Dear design office,

We make rehabilitation equipment and sell it through dealers to hospitals and clinics. After elbow surgery a joint stiffens unless it is moved for hours a day, and therapists cannot do that by hand. We need a floor-standing continuous passive motion machine for one elbow. We expect to sell 200 a year. Dealers service our machines with hand tools.

It must bend the elbow from -5 to 135 degrees at up to 7 degrees a second, with 30 N m at the joint. The forearm and hand count as up to 6 kg at the grip. A patient may pull the grip with 200 N, along or across the forearm in its plane of bending, without damage. The forearm must not drop if power fails.

The patient sits on a chair. The elbow pivot should go down to 880 mm above the floor or lower and adjust by at least 250 mm. The elbow rests 10 to 25 degrees above the shoulder, against swelling. The forearm's plane should lean 15 degrees toward the arm's side and 25 degrees away. Grip distance from the pivot: 290 to 330 mm. Upper arms of 24 to 32 cm girth and forearms of 22 to 30 cm should lie within 10 mm of the pivot's height. Allow some sideways setting, and let the hand turn freely.

One nurse wheels it between rooms, so please keep it under 27 kg. The base, wheels included, must stay within 800 by 600 mm and reach under a chair with 125 mm of clearance. Loaded, it must stand on a 5 degree slope at any setting. Noise: 50 dB(A) at most.

The patient holds a stop switch, and the machine must not run with it unplugged. Electrical safety is to IEC 60601-1. Power comes from the medical adapter we already stock: 24 V, 60 W, 140 x 60 x 42 mm, 420 g, with the mains inlet at one end and the lead at the other. It should travel on the machine. Whatever touches skin must come off for cleaning.

Kind regards

The designer's answer:

**1. What the arm asks of the machine**

Six kilograms at the longest grip setting I plan, 370 mm, gives 6 × 9.81 × 0.37 = 22 N m. The bar, cuff and grip add an estimated 5 N m, so the required 30 N m covers both. A 200 N pull across the forearm gives 200 × 0.37 = 74 N m. That is the strength case for everything between grip and column.

**2. One bar beside the arm**

A yoke on both sides of the elbow would take most of the twist away, but the patient would have to thread the arm through it. I use one bar on one side, so the arm is laid in from above. The price is an offset of 98 mm between bar and grip, 108 mm with the grip slid fully out, and 200 × 0.108 = 22 N m of twist.

- The outer bar is 30 x 25 x 1.5 steel tube. The pull bends it to about 64 MPa at its root screws.
- The inner bar, 25 x 20 x 2, slides 110 mm. A knob's point locks it every 10 mm, so the grip sits 260 to 370 mm from the pivot. A folded acetal liner keeps the two painted tubes from rubbing and leaves 0.2 mm of play.
- The 10 x 8 grip slide sees bending and twist together, about 260 MPa. Stainless 304 yields near 210 MPa, so it is quenched and tempered 42CrMo4, chromed.

The grip hangs in a stirrup that turns on two bronze bushes, so the wrist is free. Grip and upper cuff each slide 10 mm either way to follow the arm's sideways angle.

**3. A drive that holds without power**

A spur or planetary reducer alone can run back under 27 N m, so it would need a brake. A single-start worm with a lead angle of 3.4 degrees locks itself and runs quietly. It wastes about two thirds of the power, which a 25 W motor can spare.

- Speed: 3,000 rpm / (40 × 1.25 × 50) = 1.2 rpm, or 7.2 degrees a second.
- Torque: 1.4 N m at the gearhead × 1.25 × 50 × 0.97 × 0.36 = 30.6 N m. The current limit allows about 38 N m.

With the motor in line with the worm, its tail would run into the start button in the end face. A pair of 32 and 40 teeth sets the motor 36 mm lower and clears it.

The output shaft runs in two 6004 bearings 40 mm apart. A 200 N pull at the grip, slid fully out, loads the front one with 200 × 177.5 / 40 = 890 N. The wheel adds about as much, still well inside a 6004's static rating of about 5 kN. The bar's hub is slit, keyed and clamped, so it has no play when the torque reverses.

The controller ends the travel. Two limit switches stand behind it, and a cam meets steel pins 5 degrees beyond the range.

**4. Cuffs that carry the reaction**

The upper cuff sits 96 mm from the pivot, so the peak torque presses it with 38 / 0.096 = 396 N. I design for 420 N. Its arm is an 8 mm plate of duplex stainless 1.4462 with a 45 mm shank, sliding between saddle and box. At full offset it sees 420 × 130 / 480 = 114 MPa.

The cushion floors lie 44 mm (upper arm) and 42 mm (forearm) under the pivot. Round limbs of the given girths have radii of 38 to 51 mm and 35 to 48 mm, so their middles lie within 7 mm of it. This avoids a height adjuster on each cuff. The cushions peel off hook-and-loop strips for cleaning, which also bares the tray screws and the inner ends of the straps' screws. Rivets would keep the straps on the machine, so M4 screws and nuts hold them. The inner straps' screws have their heads inside the tray: the forearm cuff's arm leaves about 8 mm outside the strap, too little for a 10 mm screw and its key.

The trays' floors are 122 and 102 mm long, but their walls only 86 mm, with 16 mm corners, so that they end inside the cushions' curved ends. Walls as long as the floors would stand some 20 and 10 mm bare at their upper corners.

**5. A leaning head with a toothed lock**

The column's top is welded over at 18.5 degrees, which raises the elbow above the shoulder. The head turns about an axis parallel to the upper arm, from 20 degrees toward the cuffs to 30 away.

The pull puts up to 200 × 0.107 = 21 N m on this joint. A plain friction face at 20 mm radius would need 21 / (0.15 × 0.02) = 7 kN. On an M12 thread that takes about 7,000 × 0.2 × 0.012 / 0.09 = 190 N at the end of a 90 mm lever, too much to ask of staff at each setting. Two hardened discs with 72 teeth lock every 5 degrees instead; 36 teeth would lock every 10 and miss both 15 and 25. The finer teeth bear on 72 × 4 × 0.6 = 173 mm² of flank. At 80 N m, the most I expect of this lock, that is 80 / 0.02 = 4,000 N and 23 MPa, or 115 MPa if only one tooth in five bears. Their flanks slope at 45 degrees, as coarser ones would, so they push the discs apart no harder. A coil spring parts them when the lever opens, so the teeth do not drag.

**6. A column that neither drops nor turns**

Round tubes would need a key against turning, so I use square ones: 65 mm outside and 45 mm stainless inside, on acetal guides. The lifted parts weigh an estimated 13 kg and would fall when the knob is loosened. A 120 N gas spring carries most of that. Travel is 300 mm, with the pivot from 793 to 1,093 mm high at no lean. With the bar upright and the column up, the pull bends the inner tube to 200 × 911 / 6,350 = 29 MPa.

**7. Legs under the chair**

A symmetrical cross would put as much base behind the machine as under the patient. I use two long legs toward the shoulder and two short, wider-splayed ones behind. Tube 25 mm high on 60 mm braked casters puts their tops at 110 mm.

**8. Stopping, and the wiring**

- The hand switch is normally closed. Pressed or unplugged, it drops a safety relay in the motor line, shuts the bridge through a logic gate and signals the controller.
- The relay stays off until the start button is pressed.
- Mains ends in the adapter, held on the column. One 24 V lead loops to the box with slack for full height. No wire runs along the bar.

**Making 200 a year**

This volume does not repay casting tools, so most pieces come from stock.

- Base, column and bars: sawn tube, drilled or milled, most of it welded. The base, outer column and both tubes of the bar are then powder-coated.
- Box skins, holder, stirrup, cuff arms and trays: laser-cut, most of them bent, with constant thickness and reachable bends.
- Chassis, gear housing and saddle: milled 6061.
- Shafts: turned 42CrMo4, with ground seats.
- Cushions: moulded foam, one shape for both cuffs.
- Bought: gearmotor, throated bronze wheel, bearings, gas spring, casters, knobs, switches and adapter.

**Assembly and service**

1. Weld and coat the base; fit plugs and casters.
2. Weld the inner column, add guides and gas spring, and lower it into the post.
3. Fit the tilt joint, lever, saddle and upper cuff.
4. Build the gearbox: shaft and wheel first, then screw the worm in along its tunnel and close both caps.
5. Bolt gearbox, board and motor to the chassis; wire, close and mount the box.
6. Clamp on the bar; fit liner, inner bar, forearm cuff and grip.
7. Plug in adapter and hand switch; calibrate angle, speed and reversal.

The back panel comes off with four M3 screws; the bar-side panel also needs the bar off. The motor bracket's screws are reached through holes in the saddle.

**Check against the brief**

- -5 to 135 degrees: met; the stop pins stand 5 degrees beyond either end.
- 7 degrees a second and 30 N m: to be tested. The sums give 7.2 and 30.6, a thin margin that rests on a worm efficiency of 36%. If it proves lower, a stronger gearmotor is needed.
- 6 kg at the grip: about 27 N m, to be tested with the torque.
- 200 N pull: to be tested. Bar, grip slide and column stay inside yield. If the upper cuff takes all of the 74 N m, though, its arm sees 770 N and about 209 MPa at full offset, which is the yield of 304. The arm is therefore cut from duplex stainless 1.4462, which yields at about 450 MPa but costs more. If the patient's body takes the reaction instead, a level pull tips the machine toward the chair: at least 158 N m against about 235 × 0.33 = 78 N m. This need stays open until the chair clamp below is settled.
- No drop without power: expected, as the worm's lead angle of 3.4 degrees is below the friction angle of about 6 that 36% efficiency implies; to be tested under vibration. If it creeps, the motor needs a brake.
- Pivot height: met, 793 mm at its lowest, 300 mm of travel.
- Elbow above shoulder: met, 18.5 degrees.
- Lean: met, 20 and 30 degrees; it locks in steps of 5, so also at exactly 15 and 25.
- Grip distance: met, 260 to 370 mm.
- Limb height: met for round limbs, 7 mm at most; foam give to be tested.
- Sideways setting and free hand: met, 10 mm either way at grip and upper cuff, and a stirrup that turns without a stop.
- Mass: met as drawn, 24 kg against 27; the chair clamp must stay within the 3 kg left.
- Base: met, 706 x 518 mm with the casters swung outward.
- Under the chair: met, 110 mm.
- 5 degree slope: estimated to stand at 5.5 degrees, fully up and loaded; to be tested.
- 50 dB(A) and IEC 60601-1: to be tested.
- Hours of running a day: not shown. Brush life, wear of the worm wheel and the motor's heat in the box have to be worked out, then tested.
- Hand switch and stocked adapter: met.
- Skin contact parts off for cleaning: met. The cushions lift off, the grip comes out with two screws, and each strap comes off with two M4 screws and nuts.
- Service with hand tools: met for board, motor and gearbox. The worm wheel is a press fit and needs a press, so the closed gearbox is sold as one spare, dearer than a wheel but changed with hex keys.

These weak spots remain, and the first must be cured:

- A 200 N sideways pull by someone outside the machine tips it: even at the pivot's lowest height, which the grip never goes below, it gives 200 × 0.79 = 158 N m, and 235 N of weight × about 0.2 m of half base resists only 47 N m. The base needs a quick clamp to the patient's chair, so that the seated weight helps to hold it; what that gives with the column fully up has to be worked out and tested. This clamp is not in the model below yet, and the machine cannot be released before it is settled.
- The tilt lock holds an estimated 80 N m, so with the forearm upright a pull out of its plane above about 160 N may overload it. The pull in the brief stays in that plane and puts 21 N m on the lock.
- Arms over about 36 cm girth do not fit the trough.
- After a power failure the forearm stays where it is until the straps are opened.

design.py (build123d, millimetres) builds the pieces and their assembly, and ends with product, the parts list, where each made piece names the folder of its shop programs. Its other words: bodies: what moves as one, the first standing still; joins: how the copies of a body hold; joints: a tree, each at 0 in the pose drawn; stops: copies that meet at the end of a range; couples: gears, screws, belts and cables; followers: pushed along until they touch; springs: their two ends; cables: drawn only; order: each copy with the way it comes from, and how far; show: about six seconds of the product at work; carries: the load of its use; yearly: how many are made in a year; spec: the ratings, loads, sizes and flows of such a product; drives: what moves each axis; tools: tool points with their payload. Part 1 of 4:

FILE: design.py
"""Floor-standing elbow CPM: a worm-driven forearm bar on a tilting head, a telescopic column and a caster base."""
import math

from build123d import *


# Fits: a dowel's hole under size, a k6 journal over size, a spigot in raw tube, a shim
PRESS, JOURNAL_FIT, SPIGOT_PLAY, SHIM = 0.02, 0.01, 0.3, 0.5
SEAM_R, SEAM_DEEP = 12, 1  # a hollow that clears a tube's inside weld seam

# Base
WHEEL_D, WHEEL_W, HUB_D, TRAIL, CASTER_H = 60, 24, 40, 28, 82
CASTER_TURNS = (35, -2, 150, -132)
NUT_FLANGE_D, NUT_FLANGE, NUT_D, NUT_L, STEM = 32, 3, 22, 20, 12
LEG_W, LEG_H, LEG_WALL, LEG_R = 60, 25, 3, 3
LONG_LEG, LONG_SPLAY, SHORT_LEG, SHORT_SPLAY = 413, 15, 241, 30
LEG_MITRE = (LONG_SPLAY + SHORT_SPLAY) / 2
KNEE_X, KNEE_Y, CASTER_IN, CAP_T = -46, 79, 25, 4
SPINE_W, SPINE_ACCESS = 100, 25
SPINE_HALF = KNEE_Y - KNEE_X * math.tan(math.radians(LONG_SPLAY)) - LEG_W / 2 / math.cos(math.radians(LONG_SPLAY))
LEG_Z = CASTER_H + NUT_FLANGE + LEG_H / 2
BASE_TOP = LEG_Z + LEG_H / 2

# Column
POST, POST_WALL, POST_R, POST_L = 65, 3, 4, 415
POST_TOP = BASE_TOP + POST_L
MAST, MAST_WALL, MAST_R, MAST_DOWN, MAST_UP = 45, 3, 4, 40, 260  # travel
MAST_FOOT, KINK_Z, NECK, NECK_TOP, TILT = BASE_TOP + MAST_DOWN, 632, 50, 10, 18.5
GUIDE_PLAY, COLLAR_H, COLLAR_SPIGOT, COLLAR_SCREW, SLIDER_H, SLIDER_SUNK = 0.3, 27, 35, 22, 30, 0.4
GUIDE_OUT, GUIDE_IN = POST - 2 * POST_WALL - 2 * GUIDE_PLAY, MAST + 2 * GUIDE_PLAY  # the guides are milled to the measured sizes of each lot of tube
MARK_X, MARK_W, MARK_H, MARK_DEEP = 22, 8, 19, 3
MAST_STOP, MAST_STOP_L, MAST_STOP_X = 6, 55, 15
MAST_STOP_Z = POST_TOP - COLLAR_SPIGOT - MAST_UP - MAST_STOP / 2
LOCK_Z, LOCK_BOSS_D, LOCK_BOSS_L, LOCK_M = 455, 25, 12, 10
SPRING_PIN_Z, SPRING_PIN = 617, 8
SPRING_TUBE, SPRING_ROD = 402, 408
HOLDER_Z, HOLDER_H, HOLDER_DEEP, HOLDER_LIP, HOLDER_T, HOLDER_TAB, HOLDER_TAB_W = 365, 114, 46, 8, 1.2, 42, 50
HOLDER_WINDOW = (30, 22)  # for the mains plug
ADAPTER_W, ADAPTER_T, ADAPTER_H = 60, 42, 140

# Tilt knuckle, in the head's frame: x along the barrel, z up the neck
BARREL_D, BARREL_L, BOLT_D, BOLT_PLAY, BOLT_M, BOLT_END = 48, 48, 16, 0.1, 12, 48
LINK_T, LINK_GAP = 15, 1
LINK_X = -BARREL_L / 2 - LINK_GAP
DISC_D, DISC_SEAT, DISC_TEETH, DISC_TIP, DISC_RELIEF, DISC_DISH_D, DISC_DISH = 44, 6, 72, 0.45, 0.1, 36, 5
DISC_PITCH = DISC_SEAT + LINK_GAP / 2
DISC_SLOPE = math.tan(math.pi / DISC_TEETH / 2)
DISC_PIN, DISC_PIN_R, DISC_PIN_DEEP = 5, 15, 6  # slotted spring pins, which take up what hardening moves the holes
TILT_RANGE, TILT_LIFT = (-20, 30), 2.2  # toward the cuffs and away, as far as it stands on a 5 degree slope, fully up and loaded
TILT_STOP_R, TILT_STOP_D, TILT_STOP_L, TILT_STOP_M, EAR_W, STOP_LUG_W, STOP_LUG_L = 35, 10, 20, 8, 20, 16, 20  # shoulder screw ISO 7379
STOP_LUG_X = LINK_X - LINK_T - TILT_LIFT - 0.5 + TILT_STOP_L
# The lever draws the teeth into mesh; a light spring round the bolt parts them as it is opened: 152 N shut, 133 N open
PARTING_WIRE, PARTING_D, PARTING_COILS, PARTING_FREE, PARTING_L, PARTING_BORE = 2.2, 21.4, 4, 39, 21, 22
PARTING_FOOT = LINK_X - DISC_SEAT + PARTING_L
TILT_BUSH_D, TILT_BUSH_L, BARREL_LIP_D = 18, 30, 17  # ISO 3547
BOLT_SHOULDER, BOLT_THREAD, LEVER_WASHER = BARREL_L / 2 - 1.5, BARREL_L / 2 + 1.5, (13, 24, 2.5)
ROD_D, ROD_Y, ROD_Z, ROD_END, ROD_SPIGOT, ROD_SCREWS = 32, -13, 39, 50, 20, (-8, 24)
LEVER_TURN = 17

# Saddle under the box
SADDLE_WALL, SADDLE_FOOT, SADDLE_END, SADDLE_BACK, SADDLE_SIDE, SEAT_T = 16, 28, 53, -68, 96, 19
SEAT_SCREWS = [(-58, 30), (-58, 84), (-36, 55), (-36, 84)]
SERVICE_D = 12  # the motor bracket's screws come out through the saddle
RIB_W, RIB_L, CUFF_KNOB_Y, CUFF_KNOB_Z = 24, 18, 76, 44

# Drive box; its frame lies on the elbow axis, in the bar-side face
BOX_L, BOX_H, BOX_W, BOX_Y, BOX_FLOOR, ELBOW_X = 220, 140, 94, 20, 66, -118
BOX_BACK, BOX_LOW = -51, -56
BOX_FRONT, BOX_TOP, BOX_MID = BOX_BACK + BOX_L, BOX_LOW + BOX_H, BOX_W / 2
SKIN, FLANGE, FLANGE_DROP, FLANGE_MITRE, RELIEF, CHASSIS_T = 1.5, 16, 11, 12, 1.5, 10
DECK = BOX_LOW + CHASSIS_T
PANEL_XS, PANEL_ZS = (BOX_BACK + 10, BOX_FRONT - 10), (BOX_LOW + CHASSIS_T / 2, BOX_TOP - 28)
FITTING_Z, SWITCH_Y, START_Y, SWITCH_HOLE = BOX_TOP - 28, BOX_MID + 19, BOX_MID - 19, 12.2
WINDOW_X, WINDOW_L, WINDOW_W, FASCIA_T, FILM_T, FILM_EDGE = 4, 44, 66, 0.5, 0.2, 3
KEY_D, KEYS = 14, [(74 + 25 * i, BOX_MID + side * 14) for i in range(3) for side in (-1, 1)]
INLET = (151, 10)
PATIENT, CLIP, CLIP_FOOT, HAND_D, HAND_L = (60, -20), (35, 35), 6, 22, 80  # the hand switch's socket and clip on the back panel
VENT_AT, VENT_L, VENT_W, VENT_PITCH, VENTS = (125, -12), 40, 3, 7, 7

# Worm gear
WORM_M, WHEEL_TEETH, WORM_PITCH_D, WORM_L, WORM_BACKLASH = 1.5, 50, 25, 36, 0.15
WORM_LEAD, WORM_Z, WORM_Y = math.pi * WORM_M, (WORM_M * WHEEL_TEETH + WORM_PITCH_D) / 2, 34
WORM_D, WORM_ROOT = WORM_PITCH_D + 2 * WORM_M, WORM_PITCH_D - 2.5 * WORM_M
WORM_GAP = WORM_LEAD / 2 + WORM_BACKLASH - 2.5 * WORM_M * math.tan(math.radians(20))
WORM_PHASE, WHEEL_PHASE = 99, 4.4
WORM_BEARING, MAIN_BEARING = (12, 32, 10, 18.4), (20, 42, 12, 27)  # 6201 and 6004: bore, outside, width, inner ring
WORM_SEATS, WORM_NECK, WORM_TAIL_D, TAIL_FLAT = (-30, 32), 17, 10, 1
GRIND_STOCK, WORM_JOURNAL = 0.15, WORM_BEARING[0] + JOURNAL_FIT
WHEEL_OUTSIDE, WHEEL_FACE, WHEEL_BORE, WHEEL_HUB_D, WHEEL_HUB = 80, 14, 22, 40, (19.5, 43)
SHAFT_D, SHAFT_COLLAR, SHAFT_ENDS, BEARING_YS = 20, 26, (-27, 69), (5, 45)
KEY, KEY_SUNK, KEY_RISE = 6, 3.5, 2.8  # DIN 6885 for shafts of 20 and 22
SHAFT_JOURNAL, HUB_BORE = SHAFT_D + JOURNAL_FIT, SHAFT_D + 0.03
WHEEL_SEAT, WHEEL_SEAT_END = WHEEL_BORE + 0.03, WHEEL_HUB[1] - 0.2  # the press fit alone carries 90 N m
WHEEL_KEY_Y, WHEEL_KEY, CAM_KEY, ROOT_KEY = 31, 22, 10, 20
KEY_SEATS = {"wheel": (WHEEL_KEY_Y, WHEEL_KEY, WHEEL_BORE, 1), "cam": (SHAFT_ENDS[1], 2 * CAM_KEY, SHAFT_D, 1), "root": (SHAFT_ENDS[0], 2 * ROOT_KEY, SHAFT_D, -1)}  # middle, length, diameter, side
CASE_HALF, CASE_TOP, CASE_YS, CASE_ROOM_D, CASE_ROOM_Y, LIP_D = 46, 70, (13, 60), 82, 44, 36
COVER_T, COVER_TOP, COVER_SPIGOT, COVER_PLAY, BOSS_D, BOSS_OUT = 8, 44, 4, 0.12, 44, 2
WIPER, WIPER_LIP_D = (26, 34, 4), 30
COVER_SCREWS = [(x, z) for x in (-39, 39) for z in (-26, 26)]
CASE_SCREWS = [(x, y) for x in (-38, 38) for y in (21, 52)]
CASE_DOWELS = [(x, 36.5) for x in (-38, 38)]
CAP, CAP_T2, CAP_PITCH, CAP_BORE = 40, 4, 28, 13
CAP_REACH = CASE_HALF - WORM_SEATS[1] - WORM_BEARING[2]
CASE_STEP_X, CASE_STEP_Z = WORM_SEATS[0] - WORM_BEARING[2] - CAP_REACH, WORM_Z - CAP / 2 - 1

# Spur stage and motor
SPUR_M, PINION_TEETH, GEAR_TEETH, SPUR_FACE, SPUR_HUB_D, SPUR_HUB, SPUR_X, SPUR_BACKLASH = 1, 32, 40, 8, 20, 8, 51.5, 0.06
SPUR_END, PINION_PHASE = SPUR_X + SPUR_FACE + SPUR_HUB, 180 / PINION_TEETH
MOTOR_Z = WORM_Z - SPUR_M * (PINION_TEETH + GEAR_TEETH) / 2
MOTOR_X, GEARHEAD_D, GEARHEAD_L, MOTOR_D, MOTOR_L, MOTOR_SHAFT, MOTOR_PCD, MOTOR_PILOT = 73, 42, 30, 38, 58, 8, 31, 18
BRACKET_X, BRACKET_T, BRACKET_W, BRACKET_SCREWS = 68, 10, 48, 32
FENCE_DOWELS = [(BRACKET_X - 2.5, WORM_Y + y) for y in (-9, 9)]  # the bracket slides up to them, and out of mesh again

# Stop cam, switches and angle sensor
FLEX, FLEX_MIN, FLEX_MAX, OVERRUN = 58.5, -5, 135, 5
FLEX_HALF = (FLEX_MAX - FLEX_MIN) / 2
CAM_Y, CAM_T, CAM_LOW, CAM_HIGH, LUG_R, LUG_W = 61, 8, 22, 24.8, 34, 10
CAM_LUG = -90 - FLEX_MIN - FLEX_HALF
STOP_PIN, STOP_PIN_R, STOP_PIN_DEEP = 8, 30, 10
STOP_ANGLE = FLEX_HALF + OVERRUN + math.degrees(math.asin((LUG_W + STOP_PIN) / 2 / STOP_PIN_R))
LIMIT_ANGLE, LIMIT_R, LIMIT_PITCH, LIMIT_HOLE, PLUNGER_OUT, PLUNGER_TRAVEL = 28, 26, 9.5, 7.5, 3, 2.5
CAM_RAMP = (FLEX_HALF + LIMIT_ANGLE - 5, FLEX_HALF + LIMIT_ANGLE + 5)
SENSOR_Y, SENSOR_T, SENSOR_W, SENSOR_WEB_Z, SENSOR_SCREW_Z, SENSOR_SCREW_X = 76, 1.5, 30, 39, 52, 9
SENSOR_SHAFT, SENSOR_SEAT = 6, 10

# Boards
BOARD_T, MAIN_L, MAIN_W, MAIN_X, MAIN_Z, MAIN_LIFT = 1.6, 80, 68, 119, -4, 6  # it faces the back panel
CARRIER_Y, CARRIER_T, CARRIER_FOOT, CARRIER_W, CARRIER_TOP = 59, 1.5, 20, 84, 32
CARRIER_SCREWS = [(MAIN_X + x, CARRIER_Y + 12) for x in (-20, 20)]
MAIN_HOLES = [(x * (MAIN_L / 2 - 4), y * (MAIN_W / 2 - 4)) for x in (-1, 1) for y in (-1, 1)]
# Both limit switches share one plug, and the motor and start plugs have a spare pole, so that these leads cannot change places with their neighbours
MAIN_PLUGS = {"inlet": (26, -29, 2), "switch": (13, -29, 2), "motor": (0, -29, 3), "patient": (13, 29, 2), "sensor": (-26, 29, 3), "limits": (-18, -29, 4),
              "display": (-6, 29, 5), "start": (25, 29, 3)}
PANEL_L, PANEL_W, PANEL_X, PANEL_DROP = 180, 78, 56, 6.5
PANEL_HOLES = [(x, y) for x in (-85, -8, 85) for y in (-34, 34)]
PANEL_PLUG, PLUG_H, PLUG_PITCH = (40, 26), 10, 2.5

# Bar; its frame lies on the elbow axis, z along the bar
BAR_OFF, BAR_X, BAR_Y, BAR_WALL, BAR_R, BAR_ENDS = 18.5, 30, 25, 1.5, 3, (16, 237)
# The liner's sheet is chosen for each lot of tube, to leave the inner bar 0.2 of play; its gap lies over the tube's weld seam
LINER_T, LINER_R, LINER_L, LINER_GAP = 0.9, 2, 88, 5
SLIDE_X, SLIDE_Y, SLIDE_WALL, SLIDE_R, SLIDE_ENDS, SLIDE_TRAVEL = 25, 20, 2, 2.5, (155, 449), 110
KNOB_Z, HOLE_PITCH, HOLE_COUNT, HOLE_D, KNOB_BOSS = 165, 10, 13, 5.2, (26, 20, 6)
ROOT_D, ROOT_TOP, ROOT_SCREWS, ROOT_BORE = 40, 44, (23, 37), 22
ROOT_KEYWAY, ROOT_KEYWAY_R, SLIT, PINCH_X, PINCH_SEAT = 14.8, 2.6, 1.5, 14.5, 7
PLATE_Z, PLATE_L, PLATE_W, PLATE_T, HANG_HOLES = 209, 32, 18, 0.8, ((127, 5.5), (137, 3))
PAD_T, PAD_L, PAD_W, PAD_SCREWS, BAR_STOP_Z = 8, 60, 25, (40, 15), 164
TIP_YS, TIP_SPIGOT, TIP_SCREW_Z, TIP_KNOB_Y, TIP_COVER_T = (-10, 34), 22, 12, 24, 6
TIP_COVER_SCREWS = [(x, y) for x in (-8.5, 8.5) for y in (-4, 28)]
TIP_GROOVE_Y, TIP_GROOVE, TIP_GROOVE_DEEP = 18, 1, 0.5
REACH_BAR, REACH_H, REACH_Z, REACH, REACH_GROOVE, REACH_EYE_D = 10, 8, 458, 98, 1.5, 16
REACH_TRAVEL, REACH_PLAY = 10, 0.1  # either way from the cuffs' line
REACH_END, TIP_H = REACH + TIP_KNOB_Y + REACH_TRAVEL + 5, REACH_Z - SLIDE_ENDS[1] + (REACH_H + REACH_PLAY) / 2
STIRRUP_T, STIRRUP_W, STIRRUP_TOP, STIRRUP_HALF, STIRRUP_DROP, STIRRUP_Z, SWIVEL = 4, 20, 26, 50.5, 65, 435, 28
JOURNAL_D, JOURNAL_PLAY, SWIVEL_PLAY, SWIVEL_WASHER = 10, 0.05, 0.5, (6.4, 18, 1.6)
BUSH_D, BUSH_L, BUSH_FLANGE_D, BUSH_FLANGE, HUB_PILOT = 13, 10, 16, 1.5, 12  # ISO 2795
SWIVEL_HUB_L = REACH_Z - REACH_H / 2 - BUSH_FLANGE - STIRRUP_Z - STIRRUP_T / 2
JOURNAL_L = SWIVEL_HUB_L + STIRRUP_T + 2 * BUSH_FLANGE + SWIVEL_PLAY
GRIP_D, GRIP_RIBS, GRIP_CORE_D, GRIP_L = 32, 20, 22, 2 * STIRRUP_HALF - STIRRUP_T

# Cuffs: x along the arm, z = 0 at the middle of the shut cuff. Both lie on the grip's line, and half a limb's depth under the elbow axis
ARM_LINE, UPPER_CUFF_X, FORE_CUFF_Z = BOX_Y - BAR_OFF - REACH, -22, 157
CUFF_TRAVEL, CUFF_SET = 10, 10  # the upper cuff slides either way from that line, and is set in toward the box
FORE_FLOOR = 42
TRAY_T, TRAY_R, TRAY_LOW, TRAY_FLAT, TRAY_BEND, TRAY_WALL, UPPER_TRAY_L, FORE_TRAY_L, TRAY_CORNER = 3, 16, -42, 33, 80, 17, 122, 102, 16
TRAY_SIDE, TRAY_FLOOR = 43, 32  # half the walls' length, and half the floor's width where it runs on beyond them
CUSHION_T, CUSHION_L, CUSHION_END_R, CUSHION_LEAN, CUSHION_RISE, CUSHION_CHARGE = 9, 132, 90, 8, 4, 30
WELT, WELT_SEAM, WELT_SEAM_DEEP = 10, 2, 0.5
FASTENER, FASTENER_X = (20, 50, 2), 39
STRAP_T, STRAP_W, STRAP_R, LAP_R, STRAP_RISE, FLAP_END, FLAP_CORNER, STRAP_SCREW_X, STRAP_SCREW_UP = 3, 54, 18, 5, 43, (72, 29), 10, 20, 8
TAPE_T, TAPE_L, TAPE_W, TAPE_IN, STRAP_TAIL = 1, 76, 50, 4, 36  # hook and loop tapes, and the inner strap's spare end on the cushion's floor
PATCH_T, PATCH_L, PATCH_W, PIPING_D, PIPING_FROM = 1, 110, 48, 4.5, 14
TRAY_SCREWS = [(x, y) for x in (-20, 20) for y in (-21, 21)]  # in line with the straps' screws
ARM_T, ARM_W, ARM_R, ARM_JOG, ARM_JOG_Y, ARM_END, ARM_CORNER = 6, 60, 6.5, 50, 47, 27, 6
UPPER_ARM_X, UPPER_ARM_T, UPPER_ARM_W, UPPER_ARM_NECK, ARM_PLAY, TAB_T, TAB_W = -5, 8, 45, 52, 0.3, 6, 38  # it takes the drive's reaction
CHANNEL_X, CHANNEL_Z = UPPER_ARM_X - UPPER_ARM_W / 2 - ARM_PLAY, BOX_FLOOR - UPPER_ARM_T - 2 * ARM_PLAY
TAB_X, TAB_TOP, TAB_FOOT = UPPER_ARM_X + UPPER_ARM_W / 2, (CHANNEL_Z + BOX_FLOOR) / 2, CUFF_KNOB_Z - 11
TAB_Y, FORE_DROP = CUFF_KNOB_Y + CUFF_SET, FORE_FLOOR + TRAY_LOW + TRAY_T + CUSHION_T

# Socket screws: head diameter, head height, key
CAP_HEAD = {2: (3.8, 2, 1.5), 3: (5.5, 3, 2.5), 4: (7, 4, 3), 5: (8.5, 5, 4), 6: (10, 6, 5), 8: (13, 8, 6)}
BUTTON_HEAD = {3: (5.7, 1.65, 2), 4: (7.6, 2.2, 2.5), 5: (9.5, 2.75, 3), 6: (10.5, 3.3, 4)}
SUNK_KEY = {3: 2, 4: 2.5, 5: 3, 6: 4, 8: 5}
CLEAR = {2: 2.4, 3: 3.4, 4: 4.5, 5: 5.5, 6: 6.6, 8: 9}
PITCH = {2: 0.4, 3: 0.5, 4: 0.7, 5: 0.8, 6: 1, 8: 1.25, 10: 1.5, 12: 1.75}
SINK = 2.24

UP, DOWN = (Align.CENTER, Align.CENTER, Align.MIN), (Align.CENTER, Align.CENTER, Align.MAX)
ALONG_X, ALONG_Y, BACK_X, BACK_Y, FLIP = Rot(0, 90, 0), Rot(-90, 0, 0), Rot(0, -90, 0), Rot(90, 0, 0), Rot(180, 0, 0)


def polar(r, angle):
    return r * math.cos(math.radians(angle)), r * math.sin(math.radians(angle))


def step(point, length, angle):
    dx, dy = polar(length, angle)
    return point[0] + dx, point[1] + dy


def facing(origin, normal):
    return Plane(origin=origin, z_dir=normal)


def turned(outline):
    """A half section for a revolve about z, from (diameter, z) corners."""
    with BuildSketch(Plane.XZ, mode=Mode.PRIVATE) as section:
        Polygon(*[(d / 2, z) for d, z in outline], align=None)
    return section.sketch


def block(xs, ys, zs):
    return Solid.make_box(xs[1] - xs[0], ys[1] - ys[0], zs[1] - zs[0], Plane((xs[0], ys[0], zs[0])))


def bore(origin, inward, d, depth):
    return Solid.make_cylinder(d / 2, depth, facing(origin, inward))


def tapped(origin, inward, m, depth):
    """A blind thread with its tap drill three pitches deeper."""
    core, full = m - PITCH[m], depth + 3 * PITCH[m]
    half = Face(Wire.make_polygon([(0, 0, 0), (m / 2, 0, 0), (m / 2, 0, depth), (core / 2, 0, depth), (core / 2, 0, full), (0, 0, full + 0.182 * core)]))
    return facing(origin, inward) * Solid.revolve(half, 360, Axis.Z)


def sunk(origin, inward, m, depth, below=0):
    """A clearance hole with the countersink of ISO 10642."""
    top, d = SINK * m + 2 * below, CLEAR[m]
    half = Face(Wire.make_polygon([(0, 0, 0), (top / 2, 0, 0), (d / 2, 0, (top - d) / 2), (d / 2, 0, depth), (0, 0, depth)]))
    return facing(origin, inward) * Solid.revolve(half, 360, Axis.Z)


def tube_section(w, h, wall, r):
    with BuildSketch(mode=Mode.PRIVATE) as section:
        RectangleRounded(w, h, r)
        if r > wall:
            RectangleRounded(w - 2 * wall, h - 2 * wall, r - wall, mode=Mode.SUBTRACT)
        else:
            Rectangle(w - 2 * wall, h - 2 * wall, mode=Mode.SUBTRACT)
    return section.sketch


def seam_hollows(width):
    """Middles of the hollows on the two y faces of what goes into a welded tube."""
    return [(0, side * (width / 2 + SEAM_R - SEAM_DEEP)) for side in (-1, 1)]


def band(corners, r, t):
    """The section of a strip of thickness t, bent at inner radius r; corners lie on its middle line."""
    with BuildSketch(mode=Mode.PRIVATE) as section:
        with BuildLine():
            FilletPolyline(*corners, radius=r + t / 2)
        trace(line_width=t)
    return section.sketch.clean()


def involute_wheel(module, teeth, backlash):
    """A gear's section at 20 degrees, with a tooth on +x."""
    pitch = module * teeth / 2
    base, root, tip = pitch * math.cos(math.radians(20)), pitch - 1.25 * module, pitch + module
    inv = lambda r: math.tan(a := math.acos(min(base / r, 1))) - a
    half = lambda r: math.degrees((math.pi * module / 2 - backlash) / 2 / pitch + inv(pitch) - inv(r))
    start = max(root, base)
    radii = [start + (tip - start) * (k / 4) ** 1.5 for k in range(5)]
    edges = []
    for k in range(teeth):
        a, b = 360 * k / teeth, 360 * (k + 1) / teeth
        edges += [Edge.make_spline([Vector(polar(r, a + side * half(r))) for r in radii]) for side in (-1, 1)]
        edges.append(Edge.make_three_point_arc(polar(tip, a - half(tip)), polar(tip, a), polar(tip, a + half(tip))))
        edges.append(Edge.make_three_point_arc(polar(root, a + half(start)), polar(root, (a + b) / 2), polar(root, b - half(start))))
        if start > root:
            edges += [Edge.make_line(polar(root, a + side * half(start)), polar(start, a + side * half(start))) for side in (-1, 1)]
    return Face(Wire(edges))


# Base and column

def make_spine():
    with BuildPart() as spine:
        extrude(Plane.XZ * tube_section(SPINE_W, LEG_H, LEG_WALL, LEG_R), SPINE_W, both=True)
        for side in (-1, 1):
            dx, dy = polar(1, 90 + LONG_SPLAY)
            split(bisect_by=facing((0, side * SPINE_HALF, 0), (dx, side * dy, 0)), keep=Keep.BOTTOM)
        Cylinder(CLEAR[8] / 2, LEG_H, align=UP, mode=Mode.SUBTRACT)  # gas spring's stud
        Cylinder(SPINE_ACCESS / 2, LEG_H, align=DOWN, mode=Mode.SUBTRACT)
    return spine.part


def leg(length, side):
    with BuildPart() as tube:
        extrude(Plane.YZ.offset(-LEG_W) * tube_section(LEG_W, LEG_H, LEG_WALL, LEG_R), length + LEG_W)
        split(bisect_by=facing((0, 0, 0), (*polar(1, -side * LEG_MITRE), 0)))
        with Locations((length - CASTER_IN, 0, 0)):
            Cylinder(NUT_D / 2, LEG_H, align=DOWN, mode=Mode.SUBTRACT)
    return tube.part


def make_long_leg_left():
    return leg(LONG_LEG, 1)


def make_long_leg_right():
    return leg(LONG_LEG, -1)


def make_short_leg_left():
    return leg(SHORT_LEG, -1)


def make_short_leg_right():
    return leg(SHORT_LEG, 1)


def make_caster_nut():
    with BuildPart() as nut:
        shank, top = NUT_D - 0.2, NUT_FLANGE + NUT_L
        revolve(turned([(STEM, 0), (NUT_FLANGE_D, 0), (NUT_FLANGE_D, NUT_FLANGE), (shank, NUT_FLANGE), (shank, top - 1), (shank - 2, top), (STEM, top)]), Axis.Z)
    return nut.part


def make_outer_column():
    with BuildPart() as post:
        extrude(tube_section(POST, POST, POST_WALL, POST_R), POST_L)
        add(bore((-POST, 0, POST_L - COLLAR_SCREW), (1, 0, 0), 3, 2 * POST), mode=Mode.SUBTRACT)
        add(bore((-POST, 0, LOCK_Z - BASE_TOP), (1, 0, 0), LOCK_M + 5, POST), mode=Mode.SUBTRACT)
    return post.part


def make_lock_boss():
    pilot_d, pilot = LOCK_M + 4.8, POST_WALL - 0.5
    with BuildPart() as boss:
        revolve(turned([(LOCK_M, -pilot), (pilot_d, -pilot), (pilot_d, 0), (LOCK_BOSS_D, 0), (LOCK_BOSS_D, LOCK_BOSS_L - 1), (LOCK_BOSS_D - 2, LOCK_BOSS_L), (LOCK_M, LOCK_BOSS_L)]), Axis.Z)
    return boss.part


def holder_corners():
    x, y = (POST - HOLDER_T) / 2, -HOLDER_DEEP + HOLDER_T / 2
    lip = POST / 2 - HOLDER_LIP
    return [(-lip, y), (-x, y), (-x, -HOLDER_T / 2), (x, -HOLDER_T / 2), (x, y), (lip, y)]


def make_adapter_holder():
    t = HOLDER_T
    with BuildPart() as holder:
        extrude(band(holder_corners(), t, t), HOLDER_H, dir=(0, 0, 1))
        shelf = band([(-t / 2, 1), (-t / 2, -1.5 * t), (-HOLDER_TAB, -1.5 * t)], t, t)
        extrude(Plane.YZ * shelf, HOLDER_TAB_W / 2, both=True)
        with BuildSketch():
            with Locations((0, -t - ADAPTER_T / 2)):
                RectangleRounded(*HOLDER_WINDOW, 3)
        extrude(amount=-2 * t, mode=Mode.SUBTRACT)
    return holder.part


def make_collar():
    with BuildPart() as collar:
        with BuildSketch():
            RectangleRounded(POST, POST, POST_R)
        extrude(amount=COLLAR_H)
        with BuildSketch():
            RectangleRounded(GUIDE_OUT, GUIDE_OUT, POST_R)
            with Locations(seam_hollows(GUIDE_OUT)):
                Circle(SEAM_R, mode=Mode.SUBTRACT)
        extrude(amount=-COLLAR_SPIGOT)
        with BuildSketch():
            RectangleRounded(GUIDE_IN, GUIDE_IN, MAST_R + GUIDE_PLAY)
        extrude(amount=POST, both=True, mode=Mode.SUBTRACT)
        add(bore((-POST, 0, -COLLAR_SCREW), (1, 0, 0), 3.1, 2 * POST), mode=Mode.SUBTRACT)  # the screws' tips are its pegs
        with BuildSketch(Plane.XZ.offset(POST / 2)):
            with Locations((MARK_X, 2 + MARK_W / 2)):
                Circle(MARK_W / 2)
            with Locations((MARK_X, 4 + MARK_H / 2)):
                SlotOverall(MARK_H, 3.2, rotation=90)
        extrude(amount=-MARK_DEEP, mode=Mode.SUBTRACT)
    return collar.part


def make_slider():
    with BuildPart() as slider:
        with BuildSketch():
            RectangleRounded(GUIDE_OUT, GUIDE_OUT, POST_R)
            RectangleRounded(GUIDE_IN, GUIDE_IN, MAST_R + GUIDE_PLAY, mode=Mode.SUBTRACT)
            with Locations(seam_hollows(GUIDE_OUT)):
                Circle(SEAM_R, mode=Mode.SUBTRACT)
        extrude(amount=SLIDER_H)
        for side in (-1, 1):
            add(sunk((side * GUIDE_OUT / 2, 0, SLIDER_H / 2), (-side, 0, 0), 3, 10, SLIDER_SUNK), mode=Mode.SUBTRACT)
    return slider.part


def make_inner_column():
    length = KINK_Z - MAST_FOOT
    with BuildPart() as mast:
        extrude(tube_section(MAST, MAST, MAST_WALL, MAST_R), length + MAST)
        dz, dx = polar(1, TILT / 2)
        split(bisect_by=facing((0, 0, length), (dx, 0, dz)), keep=Keep.BOTTOM)
        add(bore((0, -MAST, SPRING_PIN_Z - MAST_FOOT), (0, 1, 0), SPRING_PIN - PRESS, 2 * MAST), mode=Mode.SUBTRACT)
        add(bore((MAST_STOP_X, -MAST, MAST_STOP_Z - MAST_FOOT), (0, 1, 0), MAST_STOP - PRESS, 2 * MAST), mode=Mode.SUBTRACT)
        add(bore((-MAST, 0, SLIDER_H / 2), (1, 0, 0), 3, 2 * MAST), mode=Mode.SUBTRACT)
    return mast.part


# Tilt knuckle

def make_neck():
    with BuildPart() as neck:
        extrude(tube_section(MAST, MAST, MAST_WALL, MAST_R), -NECK - MAST, dir=(0, 0, 1))
        dz, dx = polar(1, -TILT / 2)
        split(bisect_by=facing((0, 0, -NECK), (dx, 0, dz)))
        add(bore((-MAST, 0, 0), (1, 0, 0), BARREL_D, 2 * MAST), mode=Mode.SUBTRACT)
        split(bisect_by=Plane.XY.offset(-NECK_TOP), keep=Keep.BOTTOM)
    return neck.part


def barrel_bore():
    """From the disc's end: its seat, the spring's pocket, the bush's bore and the lip that stops the bush."""
    half, seat, lip = BARREL_L / 2, DISC_D + 0.2, PARTING_FOOT + TILT_BUSH_L
    return [(seat, -half), (seat, DISC_SEAT - half), (PARTING_BORE + 0.6, DISC_SEAT - half), (PARTING_BORE, DISC_SEAT + 0.3 - half), (PARTING_BORE, PARTING_FOOT),
            (TILT_BUSH_D + 0.6, PARTING_FOOT), (TILT_BUSH_D, PARTING_FOOT + 0.3), (TILT_BUSH_D, lip), (BARREL_LIP_D, lip)]


def make_tilt_barrel():
    half = BARREL_L / 2
    with BuildPart() as barrel:
        revolve(turned([*barrel_bore(), (BARREL_LIP_D, half), (BARREL_D - 2, half), (BARREL_D, half - 1), (BARREL_D, 0.5 - half), (BARREL_D - 1, -half)]), Axis.Z)
        for side in (-1, 1):
            add(bore((side * DISC_PIN_R, 0, -half + DISC_SEAT), (0, 0, 1), DISC_PIN, DISC_PIN_DEEP), mode=Mode.SUBTRACT)
    return barrel.part


def make_parting_spring():
    with BuildPart() as spring:
        Cylinder(PARTING_D / 2, PARTING_L, align=UP)
        Cylinder(PARTING_D / 2 - PARTING_WIRE, PARTING_L, align=UP, mode=Mode.SUBTRACT)
    return spring.part


def make_stop_lug():
    with BuildPart() as lug:
        with BuildSketch() as outline:
            Rectangle(STOP_LUG_W, TILT_STOP_R + STOP_LUG_W / 2, align=(Align.CENTER, Align.MIN))
            fillet(outline.vertices().group_by(Axis.Y)[-1], 3)
            Circle(BARREL_D / 2, mode=Mode.SUBTRACT)
            with Locations((0, TILT_STOP_R)):
                Circle(TILT_STOP_M / 2, mode=Mode.SUBTRACT)
        extrude(amount=STOP_LUG_L)
    return lug.part


def tooth_groove(r):
    """A 90 degree groove's section at one radius, with a 60 degree relief at its root."""
    root, knee = DISC_PITCH - r * DISC_SLOPE, DISC_RELIEF / (math.sqrt(3) - 1)
    return Wire.make_polygon([(r, 0, root - DISC_RELIEF), (r, knee, root + knee), (r, 1.25, root + 1.25), (r, -1.25, root + 1.25), (r, -knee, root + knee)])


def make_lock_disc():  # its hardened teeth meet in crests, so that two discs cannot stand tip on tip
    top, reach = DISC_PITCH + DISC_TIP, DISC_D / 2 + 2
    with BuildPart() as disc:
        revolve(turned([(PARTING_BORE, 0), (DISC_D - 1, 0), (DISC_D, 0.5), (DISC_D, top), (DISC_DISH_D, top), (DISC_DISH_D, DISC_DISH), (PARTING_BORE, DISC_DISH)]), Axis.Z)
        groove = Solid.make_loft([tooth_groove(r) for r in (DISC_DISH_D / 2 - 2, reach)], ruled=True)
        with PolarLocations(0, DISC_TEETH, 90 / DISC_TEETH):
            add(groove, mode=Mode.SUBTRACT)
        with Locations((DISC_PIN_R, 0, 0), (-DISC_PIN_R, 0, 0)):
            Cylinder(DISC_PIN / 2, top, align=UP, mode=Mode.SUBTRACT)
    return disc.part


def link_ends():
    """Middles and diameters of the link's round ends, seen along the barrel: the rod's, and the two of the stop's ear."""
    return [((-ROD_Z, ROD_Y), ROD_D), *[(polar(TILT_STOP_R, 90 + end), EAR_W) for end in TILT_RANGE]]


def make_tilt_link():
    rod = link_ends()[0][0]
    with BuildPart() as link:
        with BuildSketch() as outline:
            Circle(BARREL_D / 2)
            for centre, d in link_ends():
                way, flare = math.degrees(math.atan2(centre[1], centre[0])), math.degrees(math.acos((BARREL_D - d) / 2 / math.hypot(*centre)))
                Polygon(polar(BARREL_D / 2, way - flare), step(centre, d / 2, way - flare), step(centre, d / 2, way + flare), polar(BARREL_D / 2, way + flare), align=None)
            with Locations(rod):
                Circle(ROD_D / 2)
            with BuildLine(mode=Mode.PRIVATE) as swing:
                CenterArc((0, 0), TILT_STOP_R, 90 + TILT_RANGE[0], TILT_RANGE[1] - TILT_RANGE[0])
            SlotArc(swing.wire(), EAR_W)  # the stop's ear
            fillet(outline.vertices().sort_by_distance(polar(BARREL_D / 2, 150))[0], 8)
            SlotArc(swing.wire(), TILT_STOP_D + 0.2, mode=Mode.SUBTRACT)
            Circle(BOLT_D / 2, mode=Mode.SUBTRACT)
            with Locations(rod):
                Circle(ROD_SPIGOT / 2, mode=Mode.SUBTRACT)
        extrude(amount=-LINK_T)
        Cylinder(DISC_D / 2 + 0.1, DISC_SEAT, align=DOWN, mode=Mode.SUBTRACT)
        for side in (-1, 1):
            add(bore((side * DISC_PIN_R, 0, -DISC_SEAT), (0, 0, -1), DISC_PIN, DISC_PIN_DEEP), mode=Mode.SUBTRACT)
    return link.part


def make_tilt_bolt():
    back, shank = LINK_X - LINK_T, BOLT_D - BOLT_PLAY
    with BuildPart() as bolt:
        revolve(turned([(0, back - 3), (21, back - 3), (22, back - 2.5), (22, back), (shank, back), (shank, BOLT_SHOULDER - 1), (shank - 2, BOLT_SHOULDER), (BOLT_M, BOLT_SHOULDER),
                        (BOLT_M, BOLT_END - 1.2), (BOLT_M - 2.4, BOLT_END), (0, BOLT_END)]), Axis.Z)
    return bolt.part


def make_carrier_rod():
    back, spigot = LINK_X - LINK_T, ROD_SPIGOT - 0.1
    with BuildPart() as rod:
        revolve(turned([(0, back), (spigot - 2, back), (spigot, back + 1), (spigot, LINK_X), (ROD_D, LINK_X), (ROD_D, ROD_END - 1), (ROD_D - 2, ROD_END), (0, ROD_END)]), Axis.Z)
        add(block((-ROD_D, ROD_D), (-ROD_Y, ROD_D), (LINK_X + 4, ROD_END)), mode=Mode.SUBTRACT)
        for z in ROD_SCREWS:
            add(tapped((0, -ROD_Y, z), (0, -1, 0), 8, 16), mode=Mode.SUBTRACT)
    return rod.part


def service_holes():
    return [(x + ELBOW_X, y + BOX_Y) for x, y in bracket_screws()]


def make_saddle():
    seat = BOX_FLOOR - SEAT_T
    with BuildPart() as saddle:
        add(block((LINK_X + 5, SADDLE_END), (0, SADDLE_WALL), (SADDLE_FOOT, BOX_FLOOR)))
        add(block((SADDLE_BACK, TAB_X), (SADDLE_WALL, SADDLE_SIDE), (seat, BOX_FLOOR)))
        add(block((TAB_X - RIB_L, TAB_X), (CUFF_KNOB_Y - RIB_W / 2, CUFF_KNOB_Y + RIB_W / 2), (TAB_FOOT + 2, seat)))
        inside = [(LINK_X + 5, SADDLE_WALL), (TAB_X, SADDLE_WALL)]
        fillet([e for e in saddle.edges().filter_by(Axis.Z) if any(math.dist((e.center().X, e.center().Y), p) < 0.01 for p in inside) and e.center().Z > seat], 5.5)
        add(block((CHANNEL_X, TAB_X + ARM_PLAY), (0, SADDLE_SIDE), (CHANNEL_Z, BOX_FLOOR)), mode=Mode.SUBTRACT)
        for x, y in SEAT_SCREWS:
            add(bore((x, y, seat), (0, 0, 1), CLEAR[8], SEAT_T), mode=Mode.SUBTRACT)
        for x, y in service_holes():
            add(bore((x, y, seat), (0, 0, 1), SERVICE_D, SEAT_T), mode=Mode.SUBTRACT)
        for x in ROD_SCREWS:
            add(bore((x, 0, ROD_Z), (0, 1, 0), CLEAR[8], SADDLE_WALL), mode=Mode.SUBTRACT)
        add(bore((TAB_X, CUFF_KNOB_Y, CUFF_KNOB_Z), (-1, 0, 0), 6, RIB_L), mode=Mode.SUBTRACT)
    return saddle.part


# Drive box

def seat_screws():
    return [(x - ELBOW_X, y - BOX_Y) for x, y in SEAT_SCREWS]


def bracket_screws():
    return [(BRACKET_X + BRACKET_T / 2, WORM_Y + side * BRACKET_SCREWS / 2) for side in (-1, 1)]


def main_posts():
    return [(MAIN_X + x, MAIN_Z - y) for x, y in MAIN_HOLES]


def panel_posts():
    return [(PANEL_X + x, BOX_MID + y) for x, y in PANEL_HOLES]


def make_chassis():
    length, width = BOX_L - 2 * SKIN - 0.6, BOX_W - 4 * SKIN - 0.4
    with BuildPart() as chassis:
        with BuildSketch(Plane.XY.offset(BOX_LOW)):
            with Locations((BOX_BACK + BOX_L / 2, BOX_MID)):
                RectangleRounded(length, width, 3)
        extrude(amount=CHASSIS_T)
        for points, m in ((CASE_SCREWS, 6), (bracket_screws(), 5)):
            for x, y in points:
                add(sunk((x, y, BOX_LOW), (0, 0, 1), m, CHASSIS_T), mode=Mode.SUBTRACT)
        for points, d in ((seat_screws(), 8), (CASE_DOWELS + FENCE_DOWELS, 5 - PRESS), (CARRIER_SCREWS, 4), ([INLET], 8)):
            for x, y in points:
                add(bore((x, y, BOX_LOW), (0, 0, 1), d, CHASSIS_T), mode=Mode.SUBTRACT)
        for x in PANEL_XS:
            for side in (-1, 1):
                add(tapped((x, BOX_MID + side * width / 2, PANEL_ZS[0]), (0, -side, 0), 3, 7), mode=Mode.SUBTRACT)
    return chassis.part


def cap_screws():
    return [(WORM_Y + a * CAP_PITCH / 2, WORM_Z + b * CAP_PITCH / 2) for a in (-1, 1) for b in (-1, 1)]


def stop_pins():
    return [polar(STOP_PIN_R, 90 + side * STOP_ANGLE) for side in (-1, 1)]


def limit_screws():
    return [step(polar(LIMIT_R + LIMIT_HOLE, a), side * LIMIT_PITCH / 2, a + 90) for a in (-90 - LIMIT_ANGLE, -90 + LIMIT_ANGLE) for side in (-1, 1)]


def make_worm_housing():
    front, back = CASE_YS
    with BuildPart() as case:
        add(block((-CASE_HALF, CASE_HALF), CASE_YS, (DECK, CASE_TOP)))
        add(block((-CASE_HALF, CASE_STEP_X), CASE_YS, (CASE_STEP_Z, CASE_TOP)), mode=Mode.SUBTRACT)
        seat = BEARING_YS[1] + MAIN_BEARING[2]
        rooms = revolve(turned([(0, front), (CASE_ROOM_D + 1, front), (CASE_ROOM_D, front + 0.5), (CASE_ROOM_D, CASE_ROOM_Y), (MAIN_BEARING[1] + 1, CASE_ROOM_Y), (MAIN_BEARING[1], CASE_ROOM_Y + 0.5),
                                (MAIN_BEARING[1], seat), (LIP_D, seat), (LIP_D, back), (0, back)]), Axis.Z, mode=Mode.PRIVATE)
        add(ALONG_Y * rooms, mode=Mode.SUBTRACT)
        tunnel = revolve(turned([(0, CASE_STEP_X), (WORM_BEARING[1] + 1, CASE_STEP_X), (WORM_BEARING[1], CASE_STEP_X + 0.5), (WORM_BEARING[1], CASE_HALF - 0.5), (WORM_BEARING[1] + 1, CASE_HALF),
                                 (0, CASE_HALF)]), Axis.Z, mode=Mode.PRIVATE)
        add(Pos(0, WORM_Y, WORM_Z) * ALONG_X * tunnel, mode=Mode.SUBTRACT)
        for x, z in COVER_SCREWS:
            add(tapped((x, front, z), (0, 1, 0), 5, 14), mode=Mode.SUBTRACT)
        for x, y in CASE_SCREWS:
            add(tapped((x, y, DECK), (0, 0, 1), 6, 12), mode=Mode.SUBTRACT)
        for x, y in CASE_DOWELS:
            add(bore((x, y, DECK), (0, 0, 1), 5.02, 9), mode=Mode.SUBTRACT)
        for y, z in cap_screws():
            add(tapped((CASE_HALF, y, z), (-1, 0, 0), 4, 10), mode=Mode.SUBTRACT)
            add(tapped((CASE_STEP_X, y, z), (1, 0, 0), 4, 10), mode=Mode.SUBTRACT)
        for x, z in stop_pins():
            add(bore((x, back, z), (0, -1, 0), STOP_PIN - PRESS, STOP_PIN_DEEP + 2), mode=Mode.SUBTRACT)
        for x, z in limit_screws():
            add(tapped((x, back, z), (0, -1, 0), 2, 7), mode=Mode.SUBTRACT)
        for side in (-1, 1):
            add(tapped((side * SENSOR_SCREW_X, back, SENSOR_SCREW_Z), (0, -1, 0), 3, 6), mode=Mode.SUBTRACT)
    return case.part


def make_housing_cover():
    face, seat = CASE_YS[0] - COVER_T, BEARING_YS[0]
    inner, spigot = CASE_YS[0] + COVER_SPIGOT, CASE_ROOM_D - COVER_PLAY
    with BuildPart() as cover:
        with BuildSketch(Plane.XY.offset(face)):
            RectangleRounded(2 * CASE_HALF, 2 * COVER_TOP, 5)
        extrude(amount=COVER_T)
        revolve(turned([(0, -BOSS_OUT), (BOSS_D, -BOSS_OUT), (BOSS_D, face), (spigot, face), (spigot, inner - 0.5), (spigot - 1, inner), (0, inner)]), Axis.Z)
        wiper = WIPER[2] - BOSS_OUT
        revolve(turned([(0, -BOSS_OUT), (WIPER[1] + 1, -BOSS_OUT), (WIPER[1], 0.5 - BOSS_OUT), (WIPER[1], wiper), (WIPER_LIP_D, wiper), (WIPER_LIP_D, seat - 1), (LIP_D, seat - 1), (LIP_D, seat),
                        (MAIN_BEARING[1], seat), (MAIN_BEARING[1], inner - 0.5), (MAIN_BEARING[1] + 1, inner), (0, inner)]), Axis.Z, mode=Mode.SUBTRACT)
        for x, y in COVER_SCREWS:
            add(sunk((x, y, face), (0, 0, 1), 5, COVER_T), mode=Mode.SUBTRACT)
    return cover.part


def make_bearing_cap():
    reach, spigot = CAP_REACH, WORM_BEARING[1] - 0.1
    with BuildPart() as cap:
        with BuildSketch():
            RectangleRounded(CAP, CAP, 4)
        extrude(amount=CAP_T2)
        revolve(turned([(25, 0), (25, -reach), (spigot - 1, -reach), (spigot, 0.5 - reach), (spigot, 0)]), Axis.Z)
        Cylinder(CAP_BORE / 2, CAP_T2, align=UP, mode=Mode.SUBTRACT)
        for y, z in cap_screws():
            add(sunk((y - WORM_Y, z - WORM_Z, CAP_T2), (0, 0, -1), 4, CAP_T2), mode=Mode.SUBTRACT)
    return cap.part


def worm_outline():
    journal, far, half = WORM_JOURNAL, WORM_SEATS[0] - WORM_BEARING[2], WORM_L / 2
    tail, shoulder = WORM_TAIL_D - 0.03, WORM_SEATS[1] - SHIM
    return [(journal - 1, far), (journal, far + 0.5), (journal, WORM_SEATS[0]), (WORM_NECK, WORM_SEATS[0]), (WORM_NECK, -half - 1), (WORM_NECK + 2, -half), (WORM_D - 4, -half), (WORM_D, 2 - half),
            (WORM_D, half - 2), (WORM_D - 4, half), (WORM_NECK + 2, half), (WORM_NECK, half + 1), (WORM_NECK, shoulder), (journal, shoulder), (journal, SPUR_X - 0.5), (journal - 1, SPUR_X),
            (tail, SPUR_X), (tail, SPUR_END - 0.5), (tail - 1, SPUR_END)]


def make_worm():
    outline, over = worm_outline(), 0.3
    wide = WORM_GAP / 2 + ((WORM_D - WORM_ROOT) / 2 + over) * math.tan(math.radians(20))
    with BuildPart() as worm:
        revolve(turned([(0, outline[0][1]), *outline, (0, SPUR_END)]), Axis.Z)
        gap = turned([(WORM_ROOT, -WORM_GAP / 2), (WORM_D + 2 * over, -wide), (WORM_D + 2 * over, wide), (WORM_ROOT, WORM_GAP / 2)])
        turn = Solid.sweep(gap.face(), Wire([Edge.make_helix(WORM_LEAD, WORM_LEAD, WORM_PITCH_D / 2)]), is_frenet=True)
        for k in range(-5, 5):
            add(Pos(0, 0, k * WORM_LEAD) * turn, mode=Mode.SUBTRACT)
        add(block((WORM_TAIL_D / 2 - TAIL_FLAT, WORM_TAIL_D), (-WORM_TAIL_D, WORM_TAIL_D), (SPUR_END - SPUR_HUB, SPUR_END)), mode=Mode.SUBTRACT)
    return worm.part


def keyed_bore(d, shaft, length):
    """A bore with its DIN 6885 keyway on +x."""
    return bore((0, 0, -length), (0, 0, 1), d, 2 * length).fuse(block((0, shaft / 2 + KEY_RISE), (-KEY / 2, KEY / 2), (-length, length)))

def wheel_gap(z):
    """The section of a tooth gap on +x, z off the worm's axis, as the flanks of a hob like the worm roll it out."""
    pitch, slope, rise = WORM_M * WHEEL_TEETH / 2, math.tan(math.radians(20)), WORM_LEAD / 2 / math.pi
    crest, root = (math.sqrt(r ** 2 - z ** 2) for r in (WORM_D / 2, WORM_D / 2 + WORM_M / 4))
    top = WORM_Z - WHEEL_OUTSIDE / 2

    def along(side, p):
        return side * (WORM_LEAD / 4 + (WORM_PITCH_D / 2 - math.hypot(p, z)) * slope) + rise * math.atan2(z, p)

    def flank(side, p):
        touch = (p - WORM_PITCH_D / 2) / (side * slope * p / math.hypot(p, z) + rise * z / (p ** 2 + z ** 2))
        return Vector(WORM_Z - p, touch, z).rotate(Axis.Z, math.degrees((along(side, p) - touch) / pitch))

    left, right = ([flank(side, top + (crest - top) * k / 4) for k in range(5)] for side in (-1, 1))
    floor = [Vector(*polar(WORM_Z - root, math.degrees(along(side, root) / pitch)), z) for side in (-1, 1)]
    return Wire([Edge.make_spline(left), *Wire.make_polygon([left[-1], *floor, right[-1]], close=False).edges(), Edge.make_spline(right[::-1]), Edge.make_line(right[0], left[0])])


def make_worm_wheel():  # a throated catalogue wheel, bored and keyed to order
    low, high = WHEEL_HUB[0] - WORM_Y, WHEEL_HUB[1] - WORM_Y
    with BuildPart() as wheel:
        with BuildSketch(Plane.XZ):
            Rectangle(WHEEL_OUTSIDE / 2, WHEEL_FACE, align=(Align.MIN, Align.CENTER))
            with Locations((WORM_Z, 0)):
                Circle(WORM_PITCH_D / 2 - WORM_M, mode=Mode.SUBTRACT)
        revolve(axis=Axis.Z)
        add(bore((0, 0, low), (0, 0, 1), WHEEL_HUB_D, high - low))
        add(keyed_bore(WHEEL_BORE, WHEEL_BORE, high - low), mode=Mode.SUBTRACT)
        add(Solid.make_cone(WHEEL_BORE / 2 + 0.5, WHEEL_BORE / 2, 0.5, Plane.XY.offset(low)), mode=Mode.SUBTRACT)
        gap = Solid.make_loft([wheel_gap(k * (WHEEL_FACE + 1) / 4) for k in range(-2, 3)])
        with PolarLocations(0, WHEEL_TEETH, WHEEL_PHASE):
            add(gap, mode=Mode.SUBTRACT)
    return wheel.part


def shaft_outline():
    start, end = SHAFT_ENDS
    collar = BEARING_YS[0] + MAIN_BEARING[2] + SHIM
    d = SHAFT_JOURNAL
    return [(d - 1.6, start), (d, start + 0.8), (d, collar), (SHAFT_COLLAR, collar), (SHAFT_COLLAR, WHEEL_HUB[0]), (WHEEL_SEAT, WHEEL_HUB[0]), (WHEEL_SEAT, WHEEL_SEAT_END - 0.5),
            (WHEEL_SEAT - 0.6, WHEEL_SEAT_END), (d, WHEEL_SEAT_END), (d, end - 0.5), (d - 1, end)]


def make_output_shaft():
    start, end = SHAFT_ENDS
    with BuildPart() as shaft:
        revolve(turned([(0, start), *shaft_outline(), (0, end)]), Axis.Z)
        for middle, length, d, side in KEY_SEATS.values():
            with BuildSketch(Plane.YZ.offset(side * (d / 2 - KEY_SUNK))):
                with Locations((0, middle)):
                    SlotOverall(length, KEY, rotation=90)
            extrude(amount=side * KEY, mode=Mode.SUBTRACT)
        add(bore((0, 0, end), (0, 0, -1), SENSOR_SHAFT + 0.02, SENSOR_SEAT), mode=Mode.SUBTRACT)
        add(bore((0, 0, CAM_Y + CAM_T / 2), (0, 1, 0), 3, SHAFT_D), mode=Mode.SUBTRACT)
    return shaft.part


def ring(inside, outside, length, edge=0.3):
    with BuildPart() as part:
        revolve(turned([(inside, 0), (outside - 2 * edge, 0), (outside, edge), (outside, length - edge), (outside - 2 * edge, length), (inside, length)]), Axis.Z)
    return part.part


def make_wheel_spacer():
    return ring(SHAFT_D + 0.1, SHAFT_COLLAR, BEARING_YS[1] - WHEEL_HUB[1])


def make_seal_sleeve():
    return ring(SHAFT_D + 0.06, WIPER[0], BEARING_YS[0] + BAR_OFF - BAR_Y / 2, 0.5)


def spur(teeth, hole):
    with BuildPart() as gear:
        extrude(involute_wheel(SPUR_M, teeth, SPUR_BACKLASH), SPUR_FACE, dir=(0, 0, 1))
        Cylinder(SPUR_HUB_D / 2, SPUR_FACE + SPUR_HUB, align=UP)
        Cylinder(hole / 2, SPUR_FACE + SPUR_HUB, align=UP, mode=Mode.SUBTRACT)
        add(Solid.make_cone(hole / 2 + 0.4, hole / 2, 0.4), mode=Mode.SUBTRACT)
        add(bore((0, 0, SPUR_FACE + SPUR_HUB / 2), (1, 0, 0), 4, SPUR_HUB_D), mode=Mode.SUBTRACT)
    return gear.part


def make_pinion():
    return spur(PINION_TEETH, MOTOR_SHAFT)


def make_spur_gear():
    return spur(GEAR_TEETH, WORM_TAIL_D)


def motor_screws():
    return [step((WORM_Y, MOTOR_Z), MOTOR_PCD / 2, 45 + 90 * k) for k in range(4)]


def make_motor_bracket():
    with BuildPart() as bracket:
        with BuildSketch(Plane.YZ.offset(BRACKET_X)):
            with Locations((WORM_Y, MOTOR_Z)):
                Circle(BRACKET_W / 2)
                Rectangle(BRACKET_W, MOTOR_Z - DECK, align=(Align.CENTER, Align.MAX))
                Circle(MOTOR_PILOT / 2 + 0.01, mode=Mode.SUBTRACT)
        extrude(amount=BRACKET_T)
        add(bore((MOTOR_X, WORM_Y, MOTOR_Z), (1, 0, 0), GEARHEAD_D + 0.6, BRACKET_T), mode=Mode.SUBTRACT)
        for y, z in motor_screws():
            add(sunk((BRACKET_X, y, z), (1, 0, 0), 4, BRACKET_T), mode=Mode.SUBTRACT)
        for x, y in bracket_screws():
            add(tapped((x, y, DECK), (0, 0, 1), 5, 12), mode=Mode.SUBTRACT)
    return bracket.part


def cam_corners():
    """One side of the cam, from the lug's tip to the foot of the switch ramp."""
    return [(LUG_R, LUG_W / 2), (math.sqrt(CAM_HIGH ** 2 - (LUG_W / 2) ** 2), LUG_W / 2), polar(CAM_HIGH, 180 - CAM_RAMP[1]), polar(CAM_LOW, 180 - CAM_RAMP[0])]


def make_stop_cam():
    tip, root, crest, foot = cam_corners()
    with BuildPart() as cam:
        with BuildSketch(Plane.XY.rotated((0, 0, CAM_LUG))) as outline:
            with BuildLine():
                Polyline((LUG_R, 0), tip, root)
                RadiusArc(root, crest, -CAM_HIGH)
                Line(crest, foot)
                RadiusArc(foot, (-CAM_LOW, 0), -CAM_LOW)
                mirror(about=Plane.XZ)
            make_face()
            fillet([v for v in outline.vertices() if math.dist((v.X, abs(v.Y)), root) < 0.01], 4.5)
        extrude(amount=CAM_T, dir=(0, 0, 1))
        add(keyed_bore(HUB_BORE, SHAFT_D, 2 * CAM_T), mode=Mode.SUBTRACT)
        add(bore((0, 0, CAM_T / 2), (1, 0, 0), 4, CAM_HIGH), mode=Mode.SUBTRACT)
        add(bore((0, 0, CAM_T / 2), (0, 1, 0), CLEAR[3], CAM_HIGH), mode=Mode.SUBTRACT)  # way to the sensor's set screw
    return cam.part


def sensor_corners():
    foot, face = CASE_YS[1] + SENSOR_T / 2, SENSOR_Y + SENSOR_T / 2
    return [(foot, SENSOR_SCREW_Z + 6), (foot, SENSOR_WEB_Z), (face, SENSOR_WEB_Z), (face, -SENSOR_W / 2)]


def make_sensor_bracket():
    with BuildPart() as bracket:
        extrude(Plane.YZ * band(sensor_corners(), SENSOR_T, SENSOR_T), SENSOR_W / 2, both=True)
        add(bore((0, SENSOR_Y, 0), (0, 1, 0), 10.3, SENSOR_T), mode=Mode.SUBTRACT)
        for side in (-1, 1):
            add(bore((side * SENSOR_SCREW_X, CASE_YS[1], SENSOR_SCREW_Z), (0, 1, 0), CLEAR[3], SENSOR_T), mode=Mode.SUBTRACT)
    return bracket.part


def carrier_corners():
    y, z = CARRIER_Y + CARRIER_T / 2, DECK + CARRIER_T / 2
    return [(y, CARRIER_TOP), (y, z), (CARRIER_Y + CARRIER_FOOT, z)]


def make_board_carrier():
    with BuildPart() as carrier:
        extrude(Plane.YZ.offset(MAIN_X) * band(carrier_corners(), CARRIER_T, CARRIER_T), CARRIER_W / 2, both=True)
        for x, z in main_posts():
            add(bore((x, CARRIER_Y, z), (0, 1, 0), 4.2, CARRIER_T), mode=Mode.SUBTRACT)
        for x, y in CARRIER_SCREWS:
            add(bore((x, y, DECK), (0, 0, 1), CLEAR[4], CARRIER_T), mode=Mode.SUBTRACT)
    return carrier.part


def top_openings():
    with BuildSketch(mode=Mode.PRIVATE) as openings:
        with Locations((WINDOW_X, BOX_MID)):
            RectangleRounded(WINDOW_L + 0.4, WINDOW_W + 0.4, 2.2)
        with Locations(KEYS):
            Circle((KEY_D + 0.6) / 2)
    return openings.sketch
